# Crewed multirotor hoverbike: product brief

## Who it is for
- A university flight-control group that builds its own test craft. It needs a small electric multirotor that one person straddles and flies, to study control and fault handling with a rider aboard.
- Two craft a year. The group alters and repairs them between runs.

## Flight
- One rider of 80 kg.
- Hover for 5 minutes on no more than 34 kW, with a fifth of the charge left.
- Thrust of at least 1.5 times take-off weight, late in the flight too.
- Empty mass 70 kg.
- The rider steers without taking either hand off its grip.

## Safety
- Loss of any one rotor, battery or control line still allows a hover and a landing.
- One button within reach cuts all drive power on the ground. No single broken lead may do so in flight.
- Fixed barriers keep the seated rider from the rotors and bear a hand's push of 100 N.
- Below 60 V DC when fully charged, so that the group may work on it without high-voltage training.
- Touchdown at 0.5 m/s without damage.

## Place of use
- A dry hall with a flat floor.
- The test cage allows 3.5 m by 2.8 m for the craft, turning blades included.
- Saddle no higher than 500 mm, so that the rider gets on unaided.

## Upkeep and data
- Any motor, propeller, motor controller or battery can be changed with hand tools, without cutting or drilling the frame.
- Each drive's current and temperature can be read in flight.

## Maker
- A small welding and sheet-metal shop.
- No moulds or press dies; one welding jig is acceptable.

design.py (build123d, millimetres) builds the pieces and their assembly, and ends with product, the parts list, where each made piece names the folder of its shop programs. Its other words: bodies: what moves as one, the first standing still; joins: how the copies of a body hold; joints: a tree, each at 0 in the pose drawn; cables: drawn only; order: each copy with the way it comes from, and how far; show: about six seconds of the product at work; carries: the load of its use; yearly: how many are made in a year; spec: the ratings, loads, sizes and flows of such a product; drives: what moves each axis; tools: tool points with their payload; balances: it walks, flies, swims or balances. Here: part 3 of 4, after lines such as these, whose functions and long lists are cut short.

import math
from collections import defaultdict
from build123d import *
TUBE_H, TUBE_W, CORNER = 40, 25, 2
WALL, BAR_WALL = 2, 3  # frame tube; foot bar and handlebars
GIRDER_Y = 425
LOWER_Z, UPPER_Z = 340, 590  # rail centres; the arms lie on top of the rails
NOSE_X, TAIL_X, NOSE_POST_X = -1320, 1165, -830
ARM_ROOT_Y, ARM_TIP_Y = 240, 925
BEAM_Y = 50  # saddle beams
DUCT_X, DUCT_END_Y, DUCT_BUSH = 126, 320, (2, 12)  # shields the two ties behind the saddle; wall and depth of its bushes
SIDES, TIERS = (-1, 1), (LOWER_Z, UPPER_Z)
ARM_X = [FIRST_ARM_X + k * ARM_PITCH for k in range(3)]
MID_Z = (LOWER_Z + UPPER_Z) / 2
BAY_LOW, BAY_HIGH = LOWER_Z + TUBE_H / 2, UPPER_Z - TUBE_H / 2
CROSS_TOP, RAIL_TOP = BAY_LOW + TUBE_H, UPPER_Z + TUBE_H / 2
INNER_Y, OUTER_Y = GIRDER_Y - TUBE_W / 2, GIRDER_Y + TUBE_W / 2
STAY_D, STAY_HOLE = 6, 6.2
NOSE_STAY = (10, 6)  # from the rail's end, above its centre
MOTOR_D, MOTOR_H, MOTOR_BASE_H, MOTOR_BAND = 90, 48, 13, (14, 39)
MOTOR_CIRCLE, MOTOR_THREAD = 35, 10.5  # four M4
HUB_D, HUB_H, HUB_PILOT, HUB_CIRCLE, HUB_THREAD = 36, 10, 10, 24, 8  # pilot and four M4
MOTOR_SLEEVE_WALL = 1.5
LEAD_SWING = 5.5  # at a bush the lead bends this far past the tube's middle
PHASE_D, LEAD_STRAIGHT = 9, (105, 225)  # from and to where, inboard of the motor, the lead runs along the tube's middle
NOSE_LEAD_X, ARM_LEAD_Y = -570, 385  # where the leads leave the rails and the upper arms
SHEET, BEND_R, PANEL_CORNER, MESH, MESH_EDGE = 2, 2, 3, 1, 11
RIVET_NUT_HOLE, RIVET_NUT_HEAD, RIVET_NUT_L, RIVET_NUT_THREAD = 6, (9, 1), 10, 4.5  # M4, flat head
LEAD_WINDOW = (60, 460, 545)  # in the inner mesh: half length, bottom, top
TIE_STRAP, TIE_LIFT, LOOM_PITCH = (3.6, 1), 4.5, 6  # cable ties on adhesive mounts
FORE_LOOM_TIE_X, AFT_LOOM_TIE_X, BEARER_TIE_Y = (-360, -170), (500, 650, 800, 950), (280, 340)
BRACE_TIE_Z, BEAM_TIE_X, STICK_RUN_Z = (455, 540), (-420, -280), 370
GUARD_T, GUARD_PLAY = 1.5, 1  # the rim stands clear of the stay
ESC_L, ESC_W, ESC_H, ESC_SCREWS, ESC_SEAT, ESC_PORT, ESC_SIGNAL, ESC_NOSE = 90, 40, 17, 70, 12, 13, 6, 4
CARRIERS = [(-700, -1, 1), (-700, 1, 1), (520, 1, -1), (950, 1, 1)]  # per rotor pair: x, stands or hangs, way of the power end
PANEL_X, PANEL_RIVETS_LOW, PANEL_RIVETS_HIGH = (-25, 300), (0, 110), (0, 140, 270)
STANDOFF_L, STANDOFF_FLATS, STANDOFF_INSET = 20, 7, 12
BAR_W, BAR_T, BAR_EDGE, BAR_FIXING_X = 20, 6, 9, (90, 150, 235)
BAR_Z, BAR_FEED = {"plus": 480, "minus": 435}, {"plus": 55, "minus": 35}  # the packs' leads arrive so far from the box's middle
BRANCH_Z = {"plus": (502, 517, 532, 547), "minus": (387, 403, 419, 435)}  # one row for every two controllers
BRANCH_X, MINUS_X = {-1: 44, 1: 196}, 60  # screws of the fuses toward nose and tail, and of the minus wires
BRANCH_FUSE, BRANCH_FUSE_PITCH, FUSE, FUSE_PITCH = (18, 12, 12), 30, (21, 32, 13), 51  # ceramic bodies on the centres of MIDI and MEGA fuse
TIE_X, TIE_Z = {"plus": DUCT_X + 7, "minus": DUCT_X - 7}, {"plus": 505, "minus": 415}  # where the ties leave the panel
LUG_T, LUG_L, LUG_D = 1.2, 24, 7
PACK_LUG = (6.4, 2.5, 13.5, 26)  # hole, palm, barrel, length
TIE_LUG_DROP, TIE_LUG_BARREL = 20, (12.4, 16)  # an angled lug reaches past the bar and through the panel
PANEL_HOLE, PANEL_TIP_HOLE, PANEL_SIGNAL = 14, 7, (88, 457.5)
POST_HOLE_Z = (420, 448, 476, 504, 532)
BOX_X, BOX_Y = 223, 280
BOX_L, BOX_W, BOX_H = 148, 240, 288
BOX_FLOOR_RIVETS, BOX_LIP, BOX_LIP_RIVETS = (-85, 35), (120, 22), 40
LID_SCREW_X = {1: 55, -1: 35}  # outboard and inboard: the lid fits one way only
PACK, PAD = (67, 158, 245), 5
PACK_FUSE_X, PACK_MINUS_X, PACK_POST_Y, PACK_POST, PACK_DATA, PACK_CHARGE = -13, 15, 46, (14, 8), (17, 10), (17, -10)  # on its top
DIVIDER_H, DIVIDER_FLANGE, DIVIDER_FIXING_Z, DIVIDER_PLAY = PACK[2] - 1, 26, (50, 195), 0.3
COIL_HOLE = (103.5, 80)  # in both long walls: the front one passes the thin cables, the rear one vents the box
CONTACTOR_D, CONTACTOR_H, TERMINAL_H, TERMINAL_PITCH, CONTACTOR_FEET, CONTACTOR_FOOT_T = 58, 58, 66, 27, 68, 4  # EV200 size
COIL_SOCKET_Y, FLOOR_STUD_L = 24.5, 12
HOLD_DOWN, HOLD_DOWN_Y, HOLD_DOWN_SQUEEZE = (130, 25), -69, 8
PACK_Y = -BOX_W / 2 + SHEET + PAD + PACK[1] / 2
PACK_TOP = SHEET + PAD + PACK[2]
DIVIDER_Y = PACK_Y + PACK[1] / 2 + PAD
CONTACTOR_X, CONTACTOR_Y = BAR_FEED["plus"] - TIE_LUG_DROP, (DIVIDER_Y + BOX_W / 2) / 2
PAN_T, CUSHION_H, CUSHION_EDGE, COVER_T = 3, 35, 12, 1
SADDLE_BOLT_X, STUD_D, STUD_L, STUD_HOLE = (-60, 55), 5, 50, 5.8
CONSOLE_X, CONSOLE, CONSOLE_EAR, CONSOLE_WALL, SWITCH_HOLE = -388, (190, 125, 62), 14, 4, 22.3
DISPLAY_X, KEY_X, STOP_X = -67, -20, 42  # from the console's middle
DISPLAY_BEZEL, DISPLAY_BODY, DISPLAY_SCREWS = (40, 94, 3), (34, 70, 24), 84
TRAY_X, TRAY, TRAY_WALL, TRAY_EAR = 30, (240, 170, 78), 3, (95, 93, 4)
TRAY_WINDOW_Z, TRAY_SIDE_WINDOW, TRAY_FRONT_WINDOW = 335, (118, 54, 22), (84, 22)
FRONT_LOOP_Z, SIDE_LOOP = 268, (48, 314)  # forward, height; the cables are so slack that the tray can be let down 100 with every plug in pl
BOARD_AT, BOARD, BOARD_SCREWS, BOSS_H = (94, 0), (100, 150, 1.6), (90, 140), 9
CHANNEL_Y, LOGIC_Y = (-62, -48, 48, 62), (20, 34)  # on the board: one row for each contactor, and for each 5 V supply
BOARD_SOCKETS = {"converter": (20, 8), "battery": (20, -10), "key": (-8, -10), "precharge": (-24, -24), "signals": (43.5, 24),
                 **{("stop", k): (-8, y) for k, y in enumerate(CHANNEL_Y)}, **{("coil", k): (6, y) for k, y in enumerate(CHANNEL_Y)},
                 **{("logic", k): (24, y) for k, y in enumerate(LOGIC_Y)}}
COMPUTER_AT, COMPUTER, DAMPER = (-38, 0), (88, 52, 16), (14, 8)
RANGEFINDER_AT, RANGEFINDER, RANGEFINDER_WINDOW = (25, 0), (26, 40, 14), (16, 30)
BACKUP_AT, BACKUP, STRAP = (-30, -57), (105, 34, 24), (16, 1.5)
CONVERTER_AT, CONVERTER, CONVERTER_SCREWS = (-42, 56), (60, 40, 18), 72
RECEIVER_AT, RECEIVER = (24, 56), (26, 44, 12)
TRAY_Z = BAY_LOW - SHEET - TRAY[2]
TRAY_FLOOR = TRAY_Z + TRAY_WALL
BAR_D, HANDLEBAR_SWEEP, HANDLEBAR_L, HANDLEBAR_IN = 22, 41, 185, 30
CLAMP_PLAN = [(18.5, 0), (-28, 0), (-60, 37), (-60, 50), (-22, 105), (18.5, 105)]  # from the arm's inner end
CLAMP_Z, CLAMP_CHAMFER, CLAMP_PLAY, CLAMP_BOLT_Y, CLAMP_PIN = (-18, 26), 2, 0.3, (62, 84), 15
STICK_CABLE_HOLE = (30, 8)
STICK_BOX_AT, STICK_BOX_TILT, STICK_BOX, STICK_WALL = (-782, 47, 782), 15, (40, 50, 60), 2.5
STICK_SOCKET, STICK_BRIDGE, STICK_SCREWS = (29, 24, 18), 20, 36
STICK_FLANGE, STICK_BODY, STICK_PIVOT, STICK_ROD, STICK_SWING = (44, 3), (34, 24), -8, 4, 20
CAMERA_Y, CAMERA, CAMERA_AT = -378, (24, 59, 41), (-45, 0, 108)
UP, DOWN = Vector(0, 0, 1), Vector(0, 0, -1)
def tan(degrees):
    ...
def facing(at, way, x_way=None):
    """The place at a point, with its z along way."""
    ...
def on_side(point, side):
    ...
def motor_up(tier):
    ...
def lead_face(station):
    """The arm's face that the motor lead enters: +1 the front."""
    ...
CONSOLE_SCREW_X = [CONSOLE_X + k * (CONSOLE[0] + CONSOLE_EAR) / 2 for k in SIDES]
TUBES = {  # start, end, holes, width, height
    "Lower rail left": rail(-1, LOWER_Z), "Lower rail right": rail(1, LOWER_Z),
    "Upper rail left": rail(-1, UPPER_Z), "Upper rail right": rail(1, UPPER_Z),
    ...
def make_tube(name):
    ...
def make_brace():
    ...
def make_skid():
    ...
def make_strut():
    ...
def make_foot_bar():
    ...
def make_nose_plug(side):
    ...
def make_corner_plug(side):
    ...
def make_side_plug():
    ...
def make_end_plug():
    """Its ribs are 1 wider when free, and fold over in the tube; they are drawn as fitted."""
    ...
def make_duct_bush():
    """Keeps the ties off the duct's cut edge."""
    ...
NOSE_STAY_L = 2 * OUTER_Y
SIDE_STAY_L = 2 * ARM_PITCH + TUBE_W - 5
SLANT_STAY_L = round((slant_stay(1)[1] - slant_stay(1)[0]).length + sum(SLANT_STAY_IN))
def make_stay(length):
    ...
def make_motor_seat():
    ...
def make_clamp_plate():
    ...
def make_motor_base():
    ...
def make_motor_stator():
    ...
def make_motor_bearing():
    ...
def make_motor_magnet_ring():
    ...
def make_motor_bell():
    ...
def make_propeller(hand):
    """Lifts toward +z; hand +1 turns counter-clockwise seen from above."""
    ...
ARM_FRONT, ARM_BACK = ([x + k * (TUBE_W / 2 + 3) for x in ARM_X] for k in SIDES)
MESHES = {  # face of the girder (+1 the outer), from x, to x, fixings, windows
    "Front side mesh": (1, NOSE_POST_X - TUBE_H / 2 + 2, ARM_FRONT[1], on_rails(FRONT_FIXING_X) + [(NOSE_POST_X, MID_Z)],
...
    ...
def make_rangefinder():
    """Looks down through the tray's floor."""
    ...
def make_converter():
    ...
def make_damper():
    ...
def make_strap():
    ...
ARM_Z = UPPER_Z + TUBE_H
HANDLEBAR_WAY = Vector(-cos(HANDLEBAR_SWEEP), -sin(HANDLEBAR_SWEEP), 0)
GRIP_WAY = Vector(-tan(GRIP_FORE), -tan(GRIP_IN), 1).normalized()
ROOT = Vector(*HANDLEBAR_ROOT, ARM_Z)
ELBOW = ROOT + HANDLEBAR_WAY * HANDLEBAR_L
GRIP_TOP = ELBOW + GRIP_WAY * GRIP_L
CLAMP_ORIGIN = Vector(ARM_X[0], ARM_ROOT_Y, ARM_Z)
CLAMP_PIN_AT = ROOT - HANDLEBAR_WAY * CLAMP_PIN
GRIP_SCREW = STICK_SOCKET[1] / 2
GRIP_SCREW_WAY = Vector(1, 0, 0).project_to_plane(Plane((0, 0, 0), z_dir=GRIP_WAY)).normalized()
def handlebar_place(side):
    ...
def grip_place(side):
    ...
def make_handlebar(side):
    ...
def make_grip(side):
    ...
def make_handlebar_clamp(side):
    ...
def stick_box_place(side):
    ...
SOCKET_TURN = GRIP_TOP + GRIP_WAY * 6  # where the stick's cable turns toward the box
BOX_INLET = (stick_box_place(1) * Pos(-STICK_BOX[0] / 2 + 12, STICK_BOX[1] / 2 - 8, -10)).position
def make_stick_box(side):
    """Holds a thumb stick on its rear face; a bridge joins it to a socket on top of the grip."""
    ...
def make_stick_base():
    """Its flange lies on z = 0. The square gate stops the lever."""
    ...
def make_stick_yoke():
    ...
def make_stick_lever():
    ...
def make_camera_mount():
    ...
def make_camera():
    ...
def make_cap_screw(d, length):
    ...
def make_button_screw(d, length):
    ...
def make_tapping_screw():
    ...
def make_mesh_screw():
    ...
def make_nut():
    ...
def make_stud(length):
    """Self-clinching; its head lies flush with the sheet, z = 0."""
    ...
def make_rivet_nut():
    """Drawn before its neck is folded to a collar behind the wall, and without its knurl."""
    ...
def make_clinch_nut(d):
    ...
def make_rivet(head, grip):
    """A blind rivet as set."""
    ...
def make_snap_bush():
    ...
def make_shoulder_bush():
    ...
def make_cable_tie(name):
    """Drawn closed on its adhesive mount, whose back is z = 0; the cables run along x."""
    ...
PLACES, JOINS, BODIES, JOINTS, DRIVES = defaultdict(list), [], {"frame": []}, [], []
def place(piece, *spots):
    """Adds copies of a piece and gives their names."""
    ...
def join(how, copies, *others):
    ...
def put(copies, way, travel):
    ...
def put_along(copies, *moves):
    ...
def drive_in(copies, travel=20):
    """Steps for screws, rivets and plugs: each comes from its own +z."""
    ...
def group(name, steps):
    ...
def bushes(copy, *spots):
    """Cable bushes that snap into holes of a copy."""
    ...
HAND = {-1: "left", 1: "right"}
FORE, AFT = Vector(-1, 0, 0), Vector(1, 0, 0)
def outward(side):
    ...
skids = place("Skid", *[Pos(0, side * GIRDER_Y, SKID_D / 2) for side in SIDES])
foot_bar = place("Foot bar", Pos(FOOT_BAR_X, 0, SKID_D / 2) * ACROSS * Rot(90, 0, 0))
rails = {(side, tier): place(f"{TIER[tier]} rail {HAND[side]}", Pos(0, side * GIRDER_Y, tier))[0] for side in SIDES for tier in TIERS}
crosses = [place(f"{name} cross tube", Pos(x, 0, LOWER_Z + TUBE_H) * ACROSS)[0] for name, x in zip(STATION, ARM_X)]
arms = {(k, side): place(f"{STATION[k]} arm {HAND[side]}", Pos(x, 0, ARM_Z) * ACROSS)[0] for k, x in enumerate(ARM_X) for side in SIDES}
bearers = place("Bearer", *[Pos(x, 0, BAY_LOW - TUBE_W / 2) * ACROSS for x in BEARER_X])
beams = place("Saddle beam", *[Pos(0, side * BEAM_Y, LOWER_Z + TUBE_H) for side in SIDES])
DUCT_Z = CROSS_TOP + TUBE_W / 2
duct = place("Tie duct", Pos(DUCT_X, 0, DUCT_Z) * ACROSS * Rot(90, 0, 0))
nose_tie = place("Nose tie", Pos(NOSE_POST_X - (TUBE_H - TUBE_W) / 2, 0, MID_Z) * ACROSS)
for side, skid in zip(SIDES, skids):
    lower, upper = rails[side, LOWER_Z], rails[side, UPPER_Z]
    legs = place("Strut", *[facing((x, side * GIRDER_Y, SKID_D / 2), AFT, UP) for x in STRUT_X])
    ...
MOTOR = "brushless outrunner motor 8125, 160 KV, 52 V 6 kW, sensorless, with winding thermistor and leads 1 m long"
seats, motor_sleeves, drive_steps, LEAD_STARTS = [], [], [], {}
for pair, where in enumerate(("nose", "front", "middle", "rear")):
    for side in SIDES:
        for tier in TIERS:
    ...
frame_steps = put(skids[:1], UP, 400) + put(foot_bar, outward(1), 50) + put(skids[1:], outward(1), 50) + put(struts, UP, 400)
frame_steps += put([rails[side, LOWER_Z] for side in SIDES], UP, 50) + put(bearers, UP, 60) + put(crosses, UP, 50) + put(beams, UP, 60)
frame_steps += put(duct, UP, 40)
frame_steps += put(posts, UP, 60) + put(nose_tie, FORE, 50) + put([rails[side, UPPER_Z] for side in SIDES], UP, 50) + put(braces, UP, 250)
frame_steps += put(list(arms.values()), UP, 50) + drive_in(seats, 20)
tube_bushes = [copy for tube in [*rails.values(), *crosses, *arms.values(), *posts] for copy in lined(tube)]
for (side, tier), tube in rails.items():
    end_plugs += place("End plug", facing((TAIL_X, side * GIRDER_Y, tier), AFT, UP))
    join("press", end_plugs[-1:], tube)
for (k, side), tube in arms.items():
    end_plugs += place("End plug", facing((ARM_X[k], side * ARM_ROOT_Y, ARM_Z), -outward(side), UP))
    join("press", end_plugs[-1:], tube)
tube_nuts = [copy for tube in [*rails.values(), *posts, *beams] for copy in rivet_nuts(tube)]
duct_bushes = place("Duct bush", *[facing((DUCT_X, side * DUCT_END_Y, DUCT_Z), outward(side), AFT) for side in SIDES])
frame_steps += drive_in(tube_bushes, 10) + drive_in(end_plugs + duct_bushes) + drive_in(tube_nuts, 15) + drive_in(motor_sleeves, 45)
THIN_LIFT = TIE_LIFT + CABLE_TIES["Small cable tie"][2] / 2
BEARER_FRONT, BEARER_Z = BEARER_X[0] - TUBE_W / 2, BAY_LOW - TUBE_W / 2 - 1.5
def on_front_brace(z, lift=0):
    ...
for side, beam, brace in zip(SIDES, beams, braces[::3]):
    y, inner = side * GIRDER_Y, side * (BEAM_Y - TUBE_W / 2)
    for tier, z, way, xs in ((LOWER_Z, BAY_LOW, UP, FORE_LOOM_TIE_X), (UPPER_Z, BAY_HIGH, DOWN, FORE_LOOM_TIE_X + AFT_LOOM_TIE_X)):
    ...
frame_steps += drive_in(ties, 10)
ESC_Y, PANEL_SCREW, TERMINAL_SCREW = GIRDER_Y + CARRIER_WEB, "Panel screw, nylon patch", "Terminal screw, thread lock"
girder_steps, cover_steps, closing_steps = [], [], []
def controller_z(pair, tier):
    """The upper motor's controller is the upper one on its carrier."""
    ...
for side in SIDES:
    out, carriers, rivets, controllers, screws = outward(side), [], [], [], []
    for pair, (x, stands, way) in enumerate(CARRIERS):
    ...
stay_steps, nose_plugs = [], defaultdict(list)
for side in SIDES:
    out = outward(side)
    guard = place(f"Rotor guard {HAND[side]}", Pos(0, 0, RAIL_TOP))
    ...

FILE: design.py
for tier in TIERS:
    stay = place("Nose stay", facing((NOSE_X + NOSE_STAY[0], OUTER_Y, tier + NOSE_STAY[1]), outward(1)))
    join("glue", stay, *nose_plugs[tier])
    stay_steps += drive_in(stay, NOSE_STAY_L + 10)


# ---------------------------------------------------------------- battery boxes, each with two packs, fuses and contactors
def box_place(side):
    return Pos(BOX_X, side * BOX_Y, BAY_LOW) * Rot(0, 0, 90 - 90 * side)


box_steps, pack_steps = [], []
for side in SIDES:
    box, out, name = box_place(side), outward(side), f"{HAND[side]} battery box"
    floor, outer, inner = (place(piece, box) for piece in ("Box floor", "Box outer wall", "Box inner wall"))
    lip = place("Box lip", box * Pos(0, BOX_W / 2, RAIL_TOP - BAY_LOW))
    join("weld", outer + inner, *floor)
    join("weld", inner + lip, *outer)
    inlets = bushes(*outer, *[box * facing((x, BOX_W / 2, z), outward(1)) for x, z in FEED_HOLES])
    inlets += bushes(*(outer if side > 0 else inner), box * facing((-side * BOX_L / 2, *COIL_HOLE), (-side, 0, 0)))
    rivets = place("Rivet", *[box * Pos(x, y, SHEET) for x, y in FLOOR_RIVETS],
                   *[Pos(BOX_X + k * BOX_LIP_RIVETS, side * GIRDER_Y, RAIL_TOP + SHEET) for k in SIDES])
    studs = place("Floor stud", *[box * Pos(x, y, 0) for x, y in FLOOR_STUDS])
    join("press", studs, *floor)
    box_steps += group(name, put(floor, UP, 10) + put(studs, DOWN, 20) + put(outer, UP, 20) + put(inner, -out, 300) + put(lip, out, 20) + drive_in(inlets, 10))
    box_steps += put(["@" + name], UP, 320) + drive_in(rivets, 300)

    # Flexible leads join packs, contactors and bus bars; bare metal in the box stays 9 or more from its walls.
    contactors = place("Contactor", *[box * Pos(k * CONTACTOR_X, CONTACTOR_Y, SHEET) for k in SIDES])
    foot_nuts = place("Nut, thread lock", *[box * Pos(x, y, SHEET + CONTACTOR_FOOT_T) for x, y in FLOOR_STUDS])
    terminals = [(box * Pos(k * CONTACTOR_X, CONTACTOR_Y + j * TERMINAL_PITCH / 2, SHEET + TERMINAL_H + PACK_LUG[1]), -j * k) for k in SIDES for j in SIDES]
    lugs = place("Feed lug", *[at * facing((0, 0, 0), DOWN, (way, 0, 0)) for at, way in terminals])
    bolts = place(TERMINAL_SCREW, *[at for at, _ in terminals])
    feeds = [facing((x, side * (INNER_Y + BAR_T), z), out, UP) for pole, z in BAR_Z.items() for x in feed_x(pole)]
    feed_lugs, feed_screws = place("Feed lug", *feeds), place("Tie screw, thread lock", *[at * Pos(0, 0, PACK_LUG[1]) for at in feeds])
    divider = place("Divider", box * Pos(0, DIVIDER_Y, 0))
    flanges = [(k, z) for k in SIDES for z in DIVIDER_FIXING_Z]
    nuts = place("Clinch nut M4", *[box * facing((k * (DIVIDER_HALF - SHEET), DIVIDER_FIXING_Y, z), (-k, 0, 0)) for k, z in flanges])
    fixings = place(PANEL_SCREW, *[box * facing((k * BOX_L / 2, DIVIDER_FIXING_Y, z), (k, 0, 0)) for k, z in flanges])
    join("press", nuts, *divider)
    box_steps += put_along(contactors, UP * 15, -out * 10, UP * 300) + drive_in(foot_nuts, 300) + put(lugs, UP, 240) + drive_in(bolts, 240)
    box_steps += drive_in(feed_lugs, 30) + drive_in(feed_screws)
    box_steps += group(f"{HAND[side]} divider", put(divider, out, 30) + drive_in(nuts, 10)) + put([f"@{HAND[side]} divider"], UP, 300) + drive_in(fixings, 15)

    middle_z = PACK_TOP - PACK[2] / 2
    floor_pad = place("Floor pad", box * Pos(0, PACK_Y, SHEET))
    side_pads = place("Side pad", *[box * facing((k * PACK[0], PACK_Y, middle_z), (k, 0, 0), (0, 1, 0)) for k in SIDES])
    end_pads = place("End pad", *[box * facing((0, y, middle_z), outward(way), AFT) for y, way in ((DIVIDER_Y, -1), (SHEET - BOX_W / 2, 1))])
    packs, fuses, lugs, bolts = [], [], [], []
    for k in SIDES:
        pack = box * Pos(k * PACK[0] / 2, PACK_Y, SHEET + PAD)
        cell, plus, minus = (pack * Pos(x, y, PACK_POST_TOP + lift) for (x, y), lift in zip(PACK_POSTS, (SHEET, SHEET, 0)))
        packs += place("Battery pack", pack)
        fuses += place("Fuse", plus * Pos(0, -FUSE_PITCH / 2, -SHEET))
        lugs += place("Pack lug", *[at * Rot(0, 0, 90) for at in (plus, minus)])
        bolts += place(TERMINAL_SCREW, cell, *[at * Pos(0, 0, PACK_LUG[1]) for at in (plus, minus)])
    lid = place("Box lid", box * Pos(0, 0, BOX_H))
    hold_down = place("Hold-down", box * facing((0, HOLD_DOWN_Y - HOLD_DOWN[1] / 2, (BOX_H - SHEET + PACK_TOP - HOLD_DOWN_SQUEEZE) / 2), outward(1), AFT))
    ends = [(k * LID_SCREW_X[way], way) for k in SIDES for way in SIDES]
    nuts = place("Clinch nut M4", *[box * facing((x, way * (LID_HALF - SHEET), LID_SCREW_Z), outward(-way)) for x, way in ends])
    screws = place(PANEL_SCREW, *[box * facing((x, way * BOX_W / 2, LID_SCREW_Z), outward(way)) for x, way in ends])
    join("glue", floor_pad, *floor)
    join("glue", side_pads[:1], *outer)
    join("glue", side_pads[1:] + end_pads[1:], *inner)
    join("glue", end_pads[:1], *divider)
    join("glue", hold_down, *lid)
    join("press", nuts, *lid)
    pack_steps += put(floor_pad, UP, 300) + put(side_pads + end_pads, UP, 300) + put(packs[:1], UP, 300) + put(packs[1:], UP, 300)
    pack_steps += drive_in(fuses, 80) + drive_in(lugs, 80) + drive_in(bolts, 80)
    pack_steps += group(f"{HAND[side]} lid", put(lid, UP, 30) + drive_in(nuts, 10) + put(hold_down, DOWN, 40))
    pack_steps += put([f"@{HAND[side]} lid"], UP, 100) + drive_in(screws, 15)

# ---------------------------------------------------------------- saddle, avionics and console
pan = place("Saddle pan", Pos(0, 0, CROSS_TOP))
cushion, saddle_cover = (place(piece, Pos(0, 0, CROSS_TOP + PAN_T)) for piece in ("Saddle cushion", "Saddle cover"))
pan_studs = place("Saddle stud", *[facing((x, y, CROSS_TOP + PAN_T), DOWN) for x, y in SADDLE_BOLTS])
sleeves = place("Saddle sleeve", *[facing((x, y, BAY_LOW), DOWN) for x, y in SADDLE_BOLTS])
saddle_nuts = place("Nut, thread lock", *[facing((x, y, BAY_LOW - SHEET), DOWN) for x, y in SADDLE_BOLTS])
tray_lid = place("Tray lid", Pos(0, 0, BAY_LOW - SHEET))
lid_nuts = place("Clinch nut M4", *[Pos(x, y, BAY_LOW) for x, y in TRAY_SCREWS])
join("press", pan_studs, *pan)
join("press", lid_nuts, *tray_lid)
join("glue", cushion + saddle_cover, *pan)
join("glue", saddle_cover, *cushion)
seat_steps = group("saddle", put(pan, UP, 10) + put(pan_studs, UP, 55) + put(cushion, UP, 40) + put(saddle_cover, UP, 50))
seat_steps += group("tray lid", put(tray_lid, UP, 10) + drive_in(lid_nuts))
seat_steps += put(["@saddle"], UP, 300) + drive_in(sleeves, 50) + put(["@tray lid"], DOWN, 60) + drive_in(saddle_nuts)

COMPUTER_Z, SHELF_Z = TRAY_FLOOR + DAMPER[1], TRAY_FLOOR + BOSS_H
tray = place("Avionics tray", Pos(0, 0, TRAY_Z))
board, converter = place("Interlock board", Pos(*BOARD_AT, SHELF_Z)), place("Converter", Pos(*CONVERTER_AT, SHELF_Z))
boss_screws = place("Tapping screw", *[Pos(x, y, SHELF_Z + (BOARD[2] if k < len(BOARD_HOLES) else SHEET)) for k, (x, y) in enumerate(BOSSES)])
dampers = place("Damper", *[Pos(*COMPUTER_AT, TRAY_FLOOR) * at for at in GridLocations(COMPUTER[0] - 20, COMPUTER[1] - 18, 2, 2)])
computer, receiver = place("Flight computer", Pos(*COMPUTER_AT, COMPUTER_Z)), place("Receiver", Pos(*RECEIVER_AT, TRAY_FLOOR))
rangefinder = place("Rangefinder", Pos(*RANGEFINDER_AT, TRAY_FLOOR))
backup, strap = (place(piece, Pos(*BACKUP_AT, TRAY_FLOOR)) for piece in ("Backup battery", "Strap"))
tray_screws = place(PANEL_SCREW, *[facing((x, y, BAY_LOW - SHEET - TRAY_EAR[2]), DOWN) for x, y in TRAY_SCREWS])
join("glue", dampers, *tray, *computer)
join("glue", receiver + rangefinder, *tray)  # foam tape
join("tie", strap, *tray, *backup)  # closed by its hooks and loops
seat_steps += group("avionics", put(tray, UP, 10) + put(board + converter + dampers + receiver + rangefinder + backup, UP, 90) + drive_in(boss_screws, 80)
                    + put(computer, UP, 90) + [{"put": strap, "in_place": "tied"}])
seat_steps += put(["@avionics"], DOWN, 100) + drive_in(tray_screws)

CONSOLE_Z = CROSS_TOP + RIVET_NUT_HEAD[1]
console = place("Console", Pos(CONSOLE_X, 0, CONSOLE_Z))

DISPLAY_AT, KEY_AT, STOP_AT = (Pos(CONSOLE_X + x, 0, CONSOLE_Z + CONSOLE[2]) for x in (DISPLAY_X, KEY_X, STOP_X))
display_screws = place("Tapping screw", *[DISPLAY_AT * Pos(0, k * DISPLAY_SCREWS / 2, DISPLAY_BEZEL[2]) for k in SIDES])
console_steps = put(console, UP, 10) + put(place("Display", DISPLAY_AT), UP, 40) + drive_in(display_screws)
for kind, mover, at in (("Key switch", "Key", KEY_AT), ("Stop button", "Stop button head", STOP_AT)):
    body, moving, contacts = (place(piece, at) for piece in (f"{kind} body", mover, f"{kind} contacts"))
    nut = place(f"{kind} nut", at * Pos(0, 0, SWITCH_NECK - CONSOLE_WALL))
    BODIES[kind.lower()] = moving
    console_steps += put(body + moving, UP, 70) + put(nut, DOWN, 70) + put(contacts, DOWN, 70)
JOINTS.append({"name": "key switch", "type": "hinge", "on": "frame", "moves": "key switch", "at": list(KEY_AT.position), "axis": [0, 0, -1],
               "range": [0, 90], "holds_by": ["Key switch body-1", "Key-1"]})
JOINTS.append({"name": "stop button", "type": "slide", "on": "frame", "moves": "stop button", "at": list(STOP_AT.position), "axis": [0, 0, -1],
               "range": [0, STOP_TRAVEL], "holds_by": ["Stop button body-1", "Stop button head-1"]})
console_screws = place("Console screw, nylon patch", *[Pos(x, side * BEAM_Y, CONSOLE_Z + CONSOLE_WALL) for x in CONSOLE_SCREW_X for side in SIDES])
seat_steps += group("console", console_steps) + put(["@console"], UP, 250) + drive_in(console_screws)


# ---------------------------------------------------------------- handlebars, sticks and camera
def stick_place(side):
    return stick_box_place(side) * facing((STICK_BOX[0] / 2, 0, 0), AFT, (0, 1, 0))


bar_steps = []
for side, axes in zip(SIDES, (("climb", "yaw"), ("pitch", "roll"))):
    hand, stick, pin = HAND[side], stick_place(side), on_side(CLAMP_PIN_AT, side)
    clamp = place(f"Handlebar clamp {hand}", Pos(on_side(CLAMP_ORIGIN, side)))
    sleeves = place("Arm sleeve", *[facing((ARM_X[0] + TUBE_W / 2 + CLAMP_PLAY, side * (ARM_ROOT_Y + y), ARM_Z), AFT) for y in CLAMP_BOLT_Y])
    bolts = place("Clamp bolt, thread lock", *[facing((ARM_X[0] + CLAMP_PLAN[0][0], side * (ARM_ROOT_Y + y), ARM_Z), AFT) for y in CLAMP_BOLT_Y])
    handlebar, grip = place(f"Handlebar {hand}", handlebar_place(side)), place(f"Grip {hand}", grip_place(side))
    cross_bolt, nut = place("Handlebar bolt", Pos(pin + UP * CLAMP_Z[1])), place("Nut, thread lock", facing(pin + UP * CLAMP_Z[0], DOWN))
    housing = place(f"Stick box {hand}", stick_box_place(side))
    base, yoke, lever = (place(f"Stick {part}", stick) for part in ("base", "yoke", "lever"))
    screws = place("Tapping screw", *[stick * Pos(0, 0, STICK_FLANGE[1]) * at for at in GridLocations(STICK_SCREWS, STICK_SCREWS, 2, 2)])
    grip_screw = place("Tapping screw", facing(on_side(GRIP_TOP - GRIP_WAY * GRIP_SCREW + GRIP_SCREW_WAY * STICK_SOCKET[0] / 2, side), on_side(GRIP_SCREW_WAY, side)))
    outlet = place("Shoulder bush", facing(on_side(ROOT + HANDLEBAR_WAY * STICK_CABLE_HOLE[0] + DOWN * BAR_D / 2, side), DOWN))
    join("weld", grip, *handlebar)
    join("glue", clamp + outlet, *handlebar)  # epoxy takes up the play; bolt and screw back it up
    join("glue", housing, *grip)
    pivot = list((stick * Pos(0, 0, STICK_PIVOT)).position)
    for name, on, moves, axis in ((axes[0], "frame", yoke, stick.x_axis), (axes[1], f"{axes[0]} stick", lever, stick.y_axis)):
        BODIES[f"{name} stick"] = moves
        JOINTS.append({"name": f"{name} stick", "type": "hinge", "on": on, "moves": f"{name} stick", "at": pivot, "axis": list(axis.direction),
                       "range": [-STICK_SWING, STICK_SWING], "holds_by": "hand"})  # the thumb holds it off centre; springs in the unit bring it back
    bar_steps += drive_in(sleeves, 30) + put(clamp, UP, 60) + drive_in(bolts, 50)
    bar_steps += group(f"{hand} handlebar", put(handlebar, UP, 30) + put(grip, on_side(GRIP_WAY, side), 30))
    bar_steps += put([f"@{hand} handlebar"], on_side(HANDLEBAR_WAY, side), 35) + drive_in(cross_bolt, 60) + drive_in(nut + outlet)
    bar_steps += group(f"{hand} stick", put(housing, UP, 10) + put(base + yoke + lever, stick.z_axis.direction, 30) + drive_in(screws))
    bar_steps += put([f"@{hand} stick"], on_side(GRIP_WAY, side), 30) + drive_in(grip_screw)

mount = place("Camera mount", Pos(ARM_X[2], CAMERA_Y, ARM_Z))
camera = place("Camera", Pos(ARM_X[2], CAMERA_Y, ARM_Z) * Pos(CAMERA_AT))
join("clamp", mount, arms[2, -1])
bar_steps += put(mount + camera, UP, 60)

# Cables are laid as their ends go in. A draw cord goes through the two bushes of each motor's tube while its end is open. The motor's three leads
# are pulled in with it one by one, cut to length, given their 6.5 mm bullets and plugged into the controller, and the thermistor's pair likewise with its own plug; until then the outer meshes hang by
# their top row of screws. To change a motor, the leads are unplugged there and pulled out one by one, with a cord behind them.
ORDER = frame_steps + girder_steps + box_steps + cover_steps + stay_steps + seat_steps + bar_steps + drive_steps + closing_steps + pack_steps

# ================================================================ wiring
# Main rail, 51.8 V (58.8 V charged): four packs of 18 Ah, each through a 500 A fuse on its own plus post, silicone leads of 50 mm2 and a 500 A
#   contactor to the bus bars of its side (170 A in hover, capped at 500 A by the flight computer). Any three packs hold the hover.
#   Two 50 mm2 ties in a duct join left and right, the plus tie through a 500 A fuse at each end. The four packs drive up to 14 kA into a short:
#   all bolted fuses are sand-filled and break 20 kA, and no plastic vehicle fuse may take their place.
# Each speed controller (120 A, 160 A peak) has its own 150 A fuse at the bar and a pair of 10 mm2 PTFE wires (43 A in hover, 125 A on average at the packs' cap); a short
#   blows that fuse alone. Its motor's three PTFE leads of 8 mm2 run to it unbroken, inside the tubes (73 A in hover, 153 A at peak torque).
#   The controller reads the rotor's angle from the idle phase, brakes electrically, and reports its current, its temperature and the motor's.
#   The thermistor's pair lies in the groove between the three leads, and is drawn as part of their cable.
# Two control rails: 14.4 V 5 A from the converter, fed by the left bars, and 13.2 V from the backup battery through the key switch. The converter
#   charges the battery through the board whenever the main rail is live. Every load takes both rails through two diodes and a fuse of its own.
# Four coil circuits, 0.15 A each (3.8 A while closing), each with its own fuse, stop contact, transistor, locking plugs and cable. A pulse from the
#   flight computer closes a contactor, which then holds itself by its auxiliary contact: key, computer and transistor can't open it again, and one
#   broken lead or fuse drops one pack only. The stop button opens all four, and is how the rider switches off after landing.
# Start: key on; the computer reads the packs' monitors and goes on only if their voltages agree within 0.3 V; it precharges the main rail for one
#   second through relay, 3 A slow fuse and 5.6 ohms, closes the contactors in turn, and releases the relay.
# Two logic rails, 5 V 1 A each, from the board to the computer's two inputs; its current-limited outputs feed sticks, receiver, rangefinder and display.
# The display shows each pack's charge, current and heat, the backup battery and the time left. It sounds at 30 % of charge, for a pack that gives
#   no current, a hot pack, motor or controller, a lost bus or rail, and a main rail that stays live after the stop button.
# Four CAN buses command the controllers. Each serves one rotor of the two front pairs on one side, and one of the two rear pairs on the other:
#   without it every pair still lifts, 2300 N in trim. The packs' monitors have a bus of their own. The camera has its own cell.
# The thin leads that tap the main rail, for converter and precharge, begin with a ring terminal and a fusible link; these, the locking plugs at
#   controllers, packs and avionics, and the boots over the lugs are drawn as part of their cables
FEED_D, PACK_D, BUS_D, THIN_D = 5.5, 12, 4, 3
CAN_BUSES = [{side: ((1, 0), tier), -side: ((2, 3), tier)} for side in SIDES for tier in TIERS]  # for each girder: its rotor pairs, and their tier
CABLES = []


def cable(d, corners, side=1, finish="black rubber", start=()):
    """A cable through the corners, which are rounded to a little over three diameters; it may start with a list of (point, way)."""
    points = [at for at, _ in start[-1:]] + [on_side(p, side) for p in corners]
    ways = [(b - a).normalized() for a, b in zip(points, points[1:])]
    through = list(start) or [(points[0], ways[0])]
    for corner, a, b in zip(points[1:], ways, ways[1:]):
        reach = 3.05 * d * tan(a.get_angle(b) / 2)
        through += [(corner - a * reach, a), (corner + b * reach, b)] if reach > 0.2 else [(corner, b)]
    through.append((points[-1], ways[-1]))
    CABLES.append({"d": d, "finish": finish, "through": [["frame", [round(v, 2) for v in at], [round(v, 3) for v in way]] for at, way in through]})


WIRE_Y = ESC_Y + ESC_H / 2


def power_end(pair, tier, rise=0, ahead=0):
    x, _, way = CARRIERS[pair]
    return x + way * (ESC_L / 2 + ESC_NOSE + ahead), WIRE_Y, controller_z(pair, tier) + rise


def bus_end(pair, tier, rise, ahead=0):
    x, _, way = CARRIERS[pair]
    return x - way * (ESC_L / 2 + ESC_NOSE + ahead), WIRE_Y, controller_z(pair, tier) + rise * ESC_SIGNAL


def motor_lead(pair, tier):
    """From inside the tube to the controller."""
    end = power_end(pair, tier)
    if pair == 0:
        z = tier - motor_up(tier) * 9  # clear of the rivet nuts
        return [(NOSE_POST_X - 100, GIRDER_Y, z), (NOSE_LEAD_X, GIRDER_Y, z), (NOSE_LEAD_X, GIRDER_Y, end[2]), end]
    x, way = ARM_X[pair - 1], -lead_face(pair - 1)
    if tier == LOWER_Z:
        y, z = GIRDER_Y - 4, LOWER_Z + TUBE_H
        return [(x - way * LEAD_SWING, y, z), (x + way * 45, y, z), power_end(pair, tier, ahead=30), end]
    y = ARM_LEAD_Y - 2.5
    return [(x, y, ARM_Z), (x, y, LEAD_WINDOW[2] - 5), (x + way * 65, GIRDER_Y, LEAD_WINDOW[1] + 20), (x + way * 80, WIRE_Y, end[2]), end]


def loom_z(high, k):
    """Height of one of the four wires in the ties under the upper rail or on the lower one."""
    return (BAY_HIGH - TIE_LIFT - 4 * LOOM_PITCH if high else BAY_LOW + TIE_LIFT) + (k + 0.5) * LOOM_PITCH


def feed(pole, pair, tier):
    """From a lug at the bus bar to the controller. Plus and minus lie side by side in the ties: under the upper rail to the nose and the rear pair,
    on the lower rail to the front pair."""
    plus, upper, outer = pole == "plus", tier == UPPER_Z, pair in (0, 3)
    way, lane = -1 if pair < 2 else 1, 2 * upper + plus
    z, rise = BRANCH_Z[pole][2 * outer + upper], ESC_PORT if plus else -ESC_PORT
    x = (BRANCH_X[way] + way * BRANCH_FUSE_PITCH if plus else MINUS_X) + way * LUG_L
    y = INNER_Y + BAR_T + LUG_T * (plus or way > 0) + LUG_D / 2
    end = [power_end(pair, tier, rise, 25), power_end(pair, tier, rise)]
    if pair < 2:
        high, cross_y = loom_z(outer, lane), GIRDER_Y - (7 if plus else 1)
        run = [(x, y, z), (PANEL_X[0] - 5, cross_y, z), (FORE_LOOM_TIE_X[1] + 25, GIRDER_Y, high)]
        if outer:
            return run + [(ARM_X[0], GIRDER_Y, high), (NOSE_LEAD_X, GIRDER_Y + 8, (high + end[0][2]) / 2), *end]
        over = high + TUBE_H  # the front cross tube
        return run + [(FORE_LOOM_TIE_X[0] - 30, GIRDER_Y, high), (ARM_BACK[0] + 30, GIRDER_Y, over), (ARM_FRONT[0] - 5, GIRDER_Y, over),
                      (NOSE_LEAD_X, GIRDER_Y + 8, (over + end[0][2]) / 2), *end]
    hole, over = POST_HOLE_Z[3 * plus + pair - 2] + (2.8 if upper else -2.8), INNER_Y + STANDOFF_L - FEED_D / 2 - 0.4  # over the heads of the screws
    run = [(x, y, z), (x + 5, y, z)] + ([] if plus else [(x + 17, over, z), (BOX_X - 30, over, z), (BOX_X + 45, over, hole)])
    run += [(ARM_X[1] - 25, GIRDER_Y, hole), (ARM_X[1] + 30, GIRDER_Y, hole)]
    if pair == 2:
        return run + end
    turn, high = power_end(pair, tier, rise, 58 - 6 * lane), loom_z(True, 3 - lane)
    return run + [(ARM_X[1] + 130, GIRDER_Y, high), (turn[0] - 30, GIRDER_Y, high), (turn[0], GIRDER_Y, min(high - 30, turn[2] + 60)), turn, end[1]]


def socket(at, offset, z):
    return Vector(at[0] + offset[0], at[1] + offset[1], z)


def risen(point, lane=0):
    return [point, (point.X, point.Y, TRAY_WINDOW_Z + lane)]


def board_socket(name):
    return socket(BOARD_AT, BOARD_SOCKETS[name], SHELF_Z + BOARD[2])


def computer_socket(name):
    return socket(COMPUTER_AT, COMPUTER_SOCKETS[name], COMPUTER_Z + COMPUTER[2] + 2)


def out_of_tray(start, side, lane):
    """Through a side window, in a service loop to the bearer, and along it; a bundle has two rows of six lanes."""
    row, step = lane // 6, (lane % 6 - 2.5) * BUS_D
    start, x, level = on_side(start, side), TRAY_SIDE_WINDOW[0] + 1.2 * step, 6 * row - 3
    tied = [(BEARER_FRONT - TIE_LIFT - 7.5 + 4.5 * row, y, BEARER_Z + step) for y in (BEARER_TIE_Y[0] - 25, BEARER_TIE_Y[1] + 15)]
    window = [(x, TRAY[1] / 2 + more, TRAY_WINDOW_Z + level) for more in (-20, 20) if more > 0 or start.Y < CHANNEL_Y[2] - 10]
    return [*risen(start, level), *window, (x - SIDE_LOOP[0], (TRAY[1] / 2 + BEARER_TIE_Y[0]) / 2, SIDE_LOOP[1] + level), *tied]


def to_girder(start, side, lane, right, up):
    """From the tray through the power panel; right and up are its place in the bush."""
    x, y, z = PANEL_SIGNAL[0] + right, INNER_Y - 22 - up, PANEL_SIGNAL[1] + up
    run = out_of_tray(start, side, lane)
    return run + [(x, y, run[-1][2]), (x, y, z), (x, BUS_Y, z)]


def to_box(start, side, lane, outboard, up):
    """From the tray through the front wall of the battery box; outboard and up are its place in the bush."""
    x, y, z = PANEL_SIGNAL[0] + 17 - up, BOX_Y + COIL_HOLE[0] + outboard, BAY_LOW + COIL_HOLE[1] + up
    run = out_of_tray(start, side, lane)
    return run + [(x, y, run[-1][2]), (x, y, z), (BOX_X - BOX_L / 2 + 12, y, z)]


def to_tray(end, side, lane):
    """From the tie on a saddle beam, in a service loop, through the tray's front window."""
    front, y, z = TRAY_X - TRAY[0] / 2, 6 + 7 * lane, STICK_RUN_Z + 4.5 * lane
    return [(BEAM_TIE_X[1] - 25, RUN_Y, z), (BEAM_TIE_X[1] + 15, RUN_Y, z), ((BEAM_TIE_X[1] + front) / 2, y, FRONT_LOOP_Z), (front - 18, y, TRAY_WINDOW_Z + 7),
            (front + 5, y, TRAY_WINDOW_Z + 7), *risen(on_side(end, side), 7)[::-1]]


BUS_Y, RUN_Y, NEST = GIRDER_Y + 4.5, BEAM_Y - TUBE_W / 2 - THIN_LIFT, BUS_D / 2 + 0.1
for side in SIDES:
    for pair in range(4):
        for tier in TIERS:
            cable(PHASE_D, motor_lead(pair, tier), side, start=LEAD_STARTS[pair, side, tier])
            for pole in BAR_Z:
                cable(FEED_D, feed(pole, pair, tier), side)

    for k, bus in enumerate(CAN_BUSES):
        (first, second), tier = bus[side]
        way, up = -1 if first == 1 else 1, 1 if tier == UPPER_Z else -1
        z, ahead = (MID_Z if way < 0 else POST_HOLE_Z[2]) + up * NEST, 26 - 6 * up
        run = [(PANEL_SIGNAL[0] + way * 110, BUS_Y, PANEL_SIGNAL[1] + up * NEST)]
        run += [(PANEL_X[0] - 150, BUS_Y, z)] if way < 0 else [(ARM_X[1] - 25, GIRDER_Y + 3, z), (ARM_X[1] + 30, GIRDER_Y + 3, z)]
        run += [(bus_end(first, tier, 1, ahead)[0], BUS_Y, z), bus_end(first, tier, 1, ahead), bus_end(first, tier, 1)]
        cable(BUS_D, to_girder(computer_socket(("bus", k, side)), side, 1 + way + (up > 0), way * NEST, up * NEST) + run, side)
        hop = [(x, y - 4 - 2 * up, z) for x, y, z in (bus_end(pair, tier, -1, 45 - 6 * up) for pair in (first, second))]
        cable(BUS_D, [bus_end(first, tier, -1), *hop, bus_end(second, tier, -1)], side)

    inside = lambda x, y, z: (BOX_X + side * x, BOX_Y + y, BAY_LOW + z)
    lug_y, lug_z = PACK_Y + PACK_POST_Y + PACK_LUG[3], PACK_TOP + PACK_POST[1] + PACK_LUG[2] / 2
    input_y, output_y, minus_y = CONTACTOR_Y + TERMINAL_PITCH / 2, CONTACTOR_Y - TERMINAL_PITCH / 2, CONTACTOR_Y - 5
    terminal_z, bar_y = SHEET + TERMINAL_H + PACK_LUG[1], INNER_Y + BAR_T - TIE_LUG_BARREL[1] - BOX_Y
    plus_z, minus_z = (z + TIE_LUG_DROP - BAY_LOW for z in BAR_Z.values())
    for k in SIDES:
        plus, minus, inlet = k * PACK[0] / 2 + PACK_FUSE_X, k * PACK[0] / 2 + PACK_MINUS_X, k * (CONTACTOR_X - TIE_LUG_DROP)
        plus_out, minus_out = (k * x for x in BAR_FEED.values())
        for finish, corners in (
                ("red rubber", [(plus, lug_y, lug_z + SHEET), (plus, input_y, lug_z + SHEET), (plus, input_y, lug_z - 42), (inlet, input_y, plus_z - 15),
                                (inlet, input_y, terminal_z + TIE_LUG_BARREL[1])]),
                ("red rubber", [(plus_out, output_y, terminal_z + TIE_LUG_BARREL[1]), (plus_out, output_y, plus_z), (plus_out, bar_y, plus_z)]),
                ("black rubber", [(minus, lug_y, lug_z), (minus, minus_y, lug_z), (minus, minus_y, lug_z - 42), (minus_out, minus_y, plus_z - 5),
                                  (minus_out, minus_y, minus_z), (minus_out, bar_y, minus_z)])):
            cable(PACK_D, [inside(*corner) for corner in corners], side, finish)
        x, y = BOX_X + k * CONTACTOR_X, BOX_Y + CONTACTOR_Y + COIL_SOCKET_Y
        run = to_box(board_socket(("coil", 1 + side + (k > 0))), side, 7 + (k > 0), NEST, k * NEST)
        z = run[-1][2]
        cable(BUS_D, run + [(BOX_X - CONTACTOR_X - 16, y, z), (x, y, z), (x, y, BAY_LOW + SHEET + CONTACTOR_H + 2)], side)

    front, rear = (Vector(inside(k * side * PACK[0] / 2 + PACK_DATA[0], PACK_Y + PACK_DATA[1], PACK_TOP + 3)) for k in SIDES)
    run, top = to_box(computer_socket(("packs", side)), side, 6, -NEST, NEST), BAY_LOW + BOX_H - SHEET - BUS_D
    x, y = BOX_X - sum(BAR_FEED.values()) / 2, BOX_Y + CONTACTOR_Y + COIL_SOCKET_Y
    cable(BUS_D, run + [(x, y - 5, run[-1][2]), (x, y, run[-1][2] + 40), (x, y, top), (front.X - 3, front.Y, top), front - AFT * 3], side)
    cable(BUS_D, [front + AFT * 3, (front.X + 3, front.Y, top), (rear.X, rear.Y, top), rear], side)
    for k in SIDES if side < 0 else ():  # precharge leads, to the two terminals of a contactor
        run = to_box(board_socket("precharge") + AFT * 2 * k, side, 9 + (k > 0), -NEST - (k < 0) * 2.6, -NEST * (k > 0) - 0.5)
        stud = Vector(BOX_X - CONTACTOR_X - 4, BOX_Y + CONTACTOR_Y + k * TERMINAL_PITCH / 2 + 3, BAY_LOW + terminal_z + 2)
        cable(THIN_D, run + [(stud.X - 8, (stud.Y + run[-1][1]) / 2, run[-1][2]), stud], side, "red rubber")

    leave, foot_y = ROOT + HANDLEBAR_WAY * STICK_CABLE_HOLE[0], on_front_brace(CROSS_TOP)[1]
    back = (stick_place(1) * Pos(0, -8, -STICK_BODY[1])).position
    cable(THIN_D, [back, BOX_INLET, SOCKET_TURN, ELBOW, leave, leave + DOWN * 40, on_front_brace(RAIL_TOP - 45, THIN_LIFT), on_front_brace(CROSS_TOP + 20, THIN_LIFT),
                   (ARM_FRONT[0] - 4, foot_y - 30, CROSS_TOP - 5), (ARM_FRONT[0] - 4, foot_y - 70, BAY_LOW - 8), (ARM_BACK[0] + 20, RUN_Y, BAY_LOW - 8),
                   (BEAM_TIE_X[0] - 25, RUN_Y, STICK_RUN_Z), *to_tray(computer_socket(("stick", side)), side, 0)], side)
    for k in SIDES:  # from the stop button's four contacts
        run, x = to_tray(board_socket(("stop", 1 + side + (k > 0))), side, 1 + (k > 0)), STOP_AT.position.X + k * STOP_BLOCK[0] / 2
        y = STOP_BLOCK[1] / 2 - 5
        cable(THIN_D, [(x, y, STOP_AT.position.Z - STOP_DEEP), (x, y, run[0][2]), *run], side)
    at, deep, end = (KEY_AT, KEY_DEEP, board_socket("key")) if side < 0 else (DISPLAY_AT, DISPLAY_BODY[2], computer_socket("display"))
    run, x = to_tray(end, side, 3), at.position.X
    cable(BUS_D, [(x, 10, at.position.Z - deep), (x, 10, run[0][2]), (x + 35, RUN_Y, run[0][2]), *run], side)

for pole, x in TIE_X.items():
    y, z = INNER_Y + BAR_T - TIE_LUG_BARREL[1] + SHEET * (pole == "plus"), TIE_Z[pole]
    turn = y - 3.2 * PACK_D
    half = [(x, y, z), (x, turn, z), (x, turn, DUCT_Z) if pole == "plus" else (x, DUCT_END_Y + 15, DUCT_Z)]
    cable(PACK_D, half + [on_side(p, -1) for p in half[::-1]])
for k, (x, z) in zip(SIDES, ((BRANCH_X[-1], BRANCH_Z["plus"][0]), (MINUS_X, BAR_Z["minus"]))):  # the converter's supply
    start = socket(CONVERTER_AT, (-20, 1.5 * k), SHELF_Z + CONVERTER[2] + 2)
    run = to_girder(start, -1, 4 + (k > 0), k * (2 * NEST + 0.7), 0)
    cable(THIN_D, run + [(x + 14, BUS_Y - 1, z + 12 * k), (x + 3.5, INNER_Y + BAR_T + 2 * LUG_T + 1, z + 4 * k)], -1, "red rubber" if k < 0 else "black rubber")
for a, b in ((socket(BACKUP_AT, (45, 0), TRAY_FLOOR + BACKUP[2] + 2), board_socket("battery")),
             (socket(CONVERTER_AT, (20, 0), SHELF_Z + CONVERTER[2] + 2), board_socket("converter")),
             *[(computer_socket(name), board_socket(name)) for name in (("logic", 0), ("logic", 1), "signals")],
             (socket(RECEIVER_AT, (0, -10), TRAY_FLOOR + RECEIVER[2] + 2), computer_socket("receiver")),
             (socket(RANGEFINDER_AT, (0, -12), TRAY_FLOOR + RANGEFINDER[2] + 2), computer_socket("rangefinder"))):
    cable(BUS_D, risen(a, -9) + risen(b, -9)[::-1])


def copies(piece, shape):
    return [at * shape for at in PLACES[piece]]


if __name__ == "__main__":
    assembly = Compound(children=[
        *copies("Lower rail left", make_tube("Lower rail left")),  # Lower rail left
        *copies("Lower rail right", make_tube("Lower rail right")),  # Lower rail right
        *copies("Upper rail left", make_tube("Upper rail left")),  # Upper rail left
        *copies("Upper rail right", make_tube("Upper rail right")),  # Upper rail right
        *copies("Front cross tube", make_tube("Front cross tube")),  # Front cross tube
        *copies("Middle cross tube", make_tube("Middle cross tube")),  # Middle cross tube
        *copies("Rear cross tube", make_tube("Rear cross tube")),  # Rear cross tube
        *copies("Front arm left", make_tube("Front arm left")),  # Front arm left
        *copies("Middle arm left", make_tube("Middle arm left")),  # Middle arm left
        *copies("Rear arm left", make_tube("Rear arm left")),  # Rear arm left
        *copies("Front arm right", make_tube("Front arm right")),  # Front arm right
        *copies("Middle arm right", make_tube("Middle arm right")),  # Middle arm right
        *copies("Rear arm right", make_tube("Rear arm right")),  # Rear arm right
        *copies("Nose post", make_tube("Nose post")),  # Nose post
        *copies("Middle post", make_tube("Middle post")),  # Middle post
        *copies("Tail post", make_tube("Tail post")),  # Tail post
        *copies("Nose tie", make_tube("Nose tie")),  # Nose tie
        *copies("Saddle beam", make_tube("Saddle beam")),  # Saddle beam
        *copies("Bearer", make_tube("Bearer")),  # Bearer
        *copies("Tie duct", make_tube("Tie duct")),  # Tie duct
        *copies("Duct bush", make_duct_bush()),  # Duct bush
        *copies("Brace", make_brace()),  # Brace
        *copies("Skid", make_skid()),  # Skid
        *copies("Strut", make_strut()),  # Strut
        *copies("Foot bar", make_foot_bar()),  # Foot bar
        *copies("Nose plug left", make_nose_plug(-1)),  # Nose plug left
        *copies("Nose plug right", make_nose_plug(1)),  # Nose plug right
        *copies("Corner plug left", make_corner_plug(-1)),  # Corner plug left
        *copies("Corner plug right", make_corner_plug(1)),  # Corner plug right
        *copies("Side plug", make_side_plug()),  # Side plug
        *copies("End plug", make_end_plug()),  # End plug
        *copies("Nose stay", make_stay(NOSE_STAY_L)),  # Nose stay
        *copies("Slant stay", make_stay(SLANT_STAY_L)),  # Slant stay
        *copies("Side stay", make_stay(SIDE_STAY_L)),  # Side stay
        *copies("Motor seat", make_motor_seat()),  # Motor seat
        *copies("Motor sleeve", make_sleeve(TUBE_H, MOTOR_SLEEVE_WALL)),  # Motor sleeve
        *copies("Motor base", make_motor_base()),  # Motor base
        *copies("Motor stator", make_motor_stator()),  # Motor stator
        *copies("Motor bearing", make_motor_bearing()),  # Motor bearing
        *copies("Motor magnet ring", make_motor_magnet_ring()),  # Motor magnet ring
        *copies("Motor bell", make_motor_bell()),  # Motor bell
        *copies("Propeller CCW", make_propeller(1)),  # Propeller CCW
        *copies("Propeller CW", make_propeller(-1)),  # Propeller CW
        *copies("Clamp plate", make_clamp_plate()),  # Clamp plate
        *copies("Front side mesh", make_mesh("Front side mesh")),  # Front side mesh
        *copies("Rear side mesh", make_mesh("Rear side mesh")),  # Rear side mesh
        *copies("Nose inner mesh", make_mesh("Nose inner mesh")),  # Nose inner mesh
        *copies("Middle inner mesh", make_mesh("Middle inner mesh")),  # Middle inner mesh
        *copies("Rear inner mesh", make_mesh("Rear inner mesh")),  # Rear inner mesh
        *copies("Mesh tab", make_mesh_tab()),  # Mesh tab
        *copies("Rotor guard left", make_rotor_guard(-1)),  # Rotor guard left

        *copies("Rotor guard right", make_rotor_guard(1)),  # Rotor guard right
        *copies("Controller carrier", make_controller_carrier()),  # Controller carrier
        *copies("Speed controller", make_speed_controller()),  # Speed controller
        *copies("Power panel", make_power_panel()),  # Power panel
        *copies("Power cover", make_power_cover()),  # Power cover
        *copies("Plus bus bar", make_bus_bar("plus")),  # Plus bus bar
        *copies("Minus bus bar", make_bus_bar("minus")),  # Minus bus bar
        *copies("Ring lug", make_lug()),  # Ring lug
        *copies("Pack lug", make_lug(*PACK_LUG)),  # Pack lug
        *copies("Tie lug", make_angled_lug()),  # Tie lug
        *copies("Feed lug", make_angled_lug()),  # Feed lug
        *copies("Branch fuse", make_branch_fuse()),  # Branch fuse
        *copies("Fuse terminal strip", make_terminal("Fuse terminal strip")),  # Fuse terminal strip
        *copies("Tie terminal", make_terminal("Tie terminal")),  # Tie terminal
        *copies("Standoff", make_standoff()),  # Standoff
        *copies("Box outer wall", make_box_wall(1)),  # Box outer wall
        *copies("Box inner wall", make_box_wall(-1)),  # Box inner wall
        *copies("Box floor", make_box_floor()),  # Box floor
        *copies("Box lip", make_box_lip()),  # Box lip
        *copies("Box lid", make_box_lid()),  # Box lid
        *copies("Divider", make_divider()),  # Divider
        *copies("Floor pad", make_floor_pad()),  # Floor pad
        *copies("Side pad", make_side_pad()),  # Side pad
        *copies("End pad", make_end_pad()),  # End pad
        *copies("Hold-down", make_hold_down()),  # Hold-down
        *copies("Battery pack", make_pack()),  # Battery pack
        *copies("Contactor", make_contactor()),  # Contactor
        *copies("Fuse", make_fuse()),  # Fuse
        *copies("Saddle pan", make_saddle_pan()),  # Saddle pan
        *copies("Saddle cushion", make_saddle_cushion()),  # Saddle cushion
        *copies("Saddle cover", make_saddle_cover()),  # Saddle cover
        *copies("Saddle sleeve", make_sleeve(TUBE_H)),  # Saddle sleeve
        *copies("Arm sleeve", make_sleeve(TUBE_W + CLAMP_PLAY)),  # Arm sleeve
        *copies("Console", make_console()),  # Console
        *copies("Display", make_display()),  # Display
        *copies("Key switch body", make_key_body()),  # Key switch body
        *copies("Key", make_key()),  # Key
        *copies("Key switch nut", make_key_nut()),  # Key switch nut
        *copies("Key switch contacts", make_key_contacts()),  # Key switch contacts
        *copies("Stop button body", make_stop_body()),  # Stop button body
        *copies("Stop button head", make_stop_head()),  # Stop button head
        *copies("Stop button nut", make_stop_nut()),  # Stop button nut
        *copies("Stop button contacts", make_stop_contacts()),  # Stop button contacts
        *copies("Tray lid", make_tray_lid()),  # Tray lid
        *copies("Avionics tray", make_tray()),  # Avionics tray
        *copies("Interlock board", make_interlock_board()),  # Interlock board
        *copies("Flight computer", make_flight_computer()),  # Flight computer
        *copies("Damper", make_damper()),  # Damper
        *copies("Backup battery", make_backup_battery()),  # Backup battery
        *copies("Strap", make_strap()),  # Strap
        *copies("Converter", make_converter()),  # Converter
        *copies("Receiver", make_receiver()),  # Receiver
        *copies("Rangefinder", make_rangefinder()),  # Rangefinder
        *copies("Handlebar clamp left", make_handlebar_clamp(-1)),  # Handlebar clamp left
        *copies("Handlebar clamp right", make_handlebar_clamp(1)),  # Handlebar clamp right
        *copies("Handlebar left", make_handlebar(-1)),  # Handlebar left
        *copies("Handlebar right", make_handlebar(1)),  # Handlebar right
        *copies("Grip left", make_grip(-1)),  # Grip left
        *copies("Grip right", make_grip(1)),  # Grip right
        *copies("Stick box left", make_stick_box(-1)),  # Stick box left
        *copies("Stick box right", make_stick_box(1)),  # Stick box right
        *copies("Stick base", make_stick_base()),  # Stick base
        *copies("Stick yoke", make_stick_yoke()),  # Stick yoke
        *copies("Stick lever", make_stick_lever()),  # Stick lever
        *copies("Camera mount", make_camera_mount()),  # Camera mount
        *copies("Camera", make_camera()),  # Camera
        *copies("Motor screw, thread lock", make_cap_screw(4, 12)),  # Motor screw, thread lock
        *copies("Motor bolt, thread lock", make_cap_screw(4, 50)),  # Motor bolt, thread lock
        *copies("Propeller screw, thread lock", make_cap_screw(4, 20)),  # Propeller screw, thread lock
        *copies("Handlebar bolt", make_cap_screw(5, 50)),  # Handlebar bolt
        *copies("Clamp bolt, thread lock", make_cap_screw(5, 40)),  # Clamp bolt, thread lock
        *copies("Controller screw, thread lock", make_cap_screw(3, 16)),  # Controller screw, thread lock
        *copies("Panel screw, nylon patch", make_button_screw(4, 8)),  # Panel screw, nylon patch
        *copies("Console screw, nylon patch", make_button_screw(4, 16)),  # Console screw, nylon patch
        *copies("Mesh screw, nylon patch", make_mesh_screw()),  # Mesh screw, nylon patch
        *copies("Tab screw, nylon patch", make_button_screw(4, 16)),  # Tab screw, nylon patch
        *copies("Nylon screw", make_button_screw(4, 8)),  # Nylon screw
        *copies("Lug screw, thread lock", make_button_screw(5, 8)),  # Lug screw, thread lock
        *copies("Fuse screw, thread lock", make_button_screw(5, 6)),  # Fuse screw, thread lock
        *copies("Tie screw, thread lock", make_button_screw(6, 8)),  # Tie screw, thread lock
        *copies("Terminal screw, thread lock", make_button_screw(6, 10)),  # Terminal screw, thread lock
        *copies("Tapping screw", make_tapping_screw()),  # Tapping screw
        *copies("Nut, thread lock", make_nut()),  # Nut, thread lock
        *copies("Saddle stud", make_stud(STUD_L)),  # Saddle stud
        *copies("Floor stud", make_stud(FLOOR_STUD_L)),  # Floor stud
        *copies("Clinch nut M3", make_clinch_nut(3)),  # Clinch nut M3
        *copies("Clinch nut M4", make_clinch_nut(4)),  # Clinch nut M4
        *copies("Rivet nut", make_rivet_nut()),  # Rivet nut
        *copies("Rivet", make_rivet(8.4, SHEET + WALL)),  # Rivet
        *copies("Mesh rivet", make_rivet(12, MESH + WALL)),  # Mesh rivet
        *copies("Guard rivet", make_rivet(12, GUARD_T + WALL)),  # Guard rivet
        *copies("Cable bush", make_snap_bush()),  # Cable bush
        *copies("Shoulder bush", make_shoulder_bush()),  # Shoulder bush
        *copies("Small cable tie", make_cable_tie("Small cable tie")),  # Small cable tie
        *copies("Loom cable tie", make_cable_tie("Loom cable tie")),  # Loom cable tie
        *copies("Wide cable tie", make_cable_tie("Wide cable tie")),  # Wide cable tie
    ])


FRAME, BENT, LAMINATE, FOAM, BLACK = "aluminium 6061-T6", "aluminium 5052-H32", "phenolic laminate", "foam", "black plastic"
MESH_LOOK, GUARD_LOOK, BOX_LOOK = "#2b302f translucent plastic", "#3a403f paint", "#dcdde0 paint"


def made(names, material, finish, **more):
    return {name: {"folder": name.lower().replace(" ", "_").replace("-", "_"), "material": material, "finish": finish, **more} for name in names}


def both(*names):
    return [f"{name} {hand}" for name in names for hand in HAND.values()]


def bought(what, material, finish, grams, threads=(), **more):
    return {"bought": what, "material": material, "finish": finish, "grams": grams, **({"threads": list(threads)} if threads else {}), **more}


def thread(d, x, y, start, end, male=False):
    return {"male": male, "d": d, "pitch": {4: 0.7, 5: 0.8, 6: 1, 22: 1.5}[d], "from": [x, y, start], "to": [x, y, end]}


def on_circle(d):
    return [(d / 2, 0), (0, d / 2), (-d / 2, 0), (0, -d / 2)]


def panel_switch(kind, mover, what, finish, barrel, nut):
    return {f"{kind} body": bought(what, "PA6", BLACK, 13, [thread(SWITCH_THREAD, 0, 0, -SWITCH_NECK, -barrel, male=True)]), mover: bought(what, "PA6", finish, 12),
            f"{kind} nut": bought(what, "PA6", "grey plastic", 3, [thread(SWITCH_THREAD, 0, 0, -SWITCH_NECK, -SWITCH_NECK - nut)]),
            f"{kind} contacts": bought(what, "PA6", "grey plastic", 25)}


def rotors(turns):
    return {drive["joint"]: 360 * turns for drive in DRIVES}


STICK = "two-axis Hall thumb joystick 5 V, spring centred, 20 degrees each way"
ACTION_CAMERA = "action camera with its own cell, on a jointed clamp mount"

product = {
    "name": "Crewed multirotor hoverbike",
    "yearly": 2,
    "pieces": {
        **made([*TUBES, "Brace", "Skid", "Strut", "Foot bar", "Motor seat", "Motor sleeve", "Clamp plate", "Saddle sleeve", "Arm sleeve", *both("Handlebar", "Grip")], FRAME, "aluminium"),
        **made(both("Handlebar clamp"), FRAME, "black anodised"),
        **made([*both("Nose plug", "Corner plug", "Stick box"), "Side plug", "Duct bush", "Console", "Avionics tray"], "PA12", BLACK),
        **made(MESHES, "fabric", MESH_LOOK),  # uncoated polyester monofilament mesh, whose edges and holes the laser fuses
        **made(both("Rotor guard"), BENT, GUARD_LOOK),  # perforated sheet Rv 8-10, 58 % open, with plain margins for rivets and bends
        **made(["Controller carrier", "Mesh tab"], BENT, "black anodised"),
        **made(["Box outer wall", "Box inner wall", "Box floor", "Box lip", "Box lid"], BENT, BOX_LOOK),
        **made(["Divider", "Saddle pan", "Tray lid"], BENT, "aluminium"),
        **made(["Power panel", "Power cover"], LAMINATE, BLACK),
        **made(["Plus bus bar", "Minus bus bar"], "copper", "copper"),
        **made(["Floor pad", "Side pad", "End pad", "Hold-down", "Saddle cushion"], FOAM, "dark grey foam"),
        **made(["Saddle cover"], "leather", "black leather"),
        **made(["Interlock board"], "FR4", "green plastic"),
        "Motor base": bought(MOTOR, "aluminium 7075", "aluminium", 105, [thread(4, x, y, 0, MOTOR_THREAD) for x, y in on_circle(MOTOR_CIRCLE)]),
        "Motor stator": bought(MOTOR, "copper on silicon steel", "copper", 365),
        "Motor bearing": bought(MOTOR, "bearing steel", "steel", 10),
        "Motor magnet ring": bought(MOTOR, "steel and neodymium magnets", "black paint", 150),
        "Motor bell": bought(MOTOR, "aluminium 7075", "aluminium", 85, [thread(4, x, y, MOTOR_H, MOTOR_H - HUB_THREAD) for x, y in on_circle(HUB_CIRCLE)]),
        "Propeller CCW": bought("carbon propeller 30 x 10.5 inch, two blades, CCW", "carbon fibre and epoxy", "#26282a plastic", 100),
        "Propeller CW": bought("carbon propeller 30 x 10.5 inch, two blades, CW", "carbon fibre and epoxy", "#26282a plastic", 100),
        **{f"{name} stay": bought(f"pultruded carbon rod {STAY_D} x {length:g}", "carbon fibre and epoxy", BLACK, round(length * 0.044))
           for name, length in (("Nose", NOSE_STAY_L), ("Slant", SLANT_STAY_L), ("Side", SIDE_STAY_L))},
        "End plug": bought("tube end plug for tube 40 x 25 x 1-2", "polyethylene", BLACK, 6),
        "Speed controller": bought("three-phase speed controller 14S 120 A, 160 A peak, CAN, with motor thermistor input, reports current and both temperatures", "aluminium", "black anodised", 130),
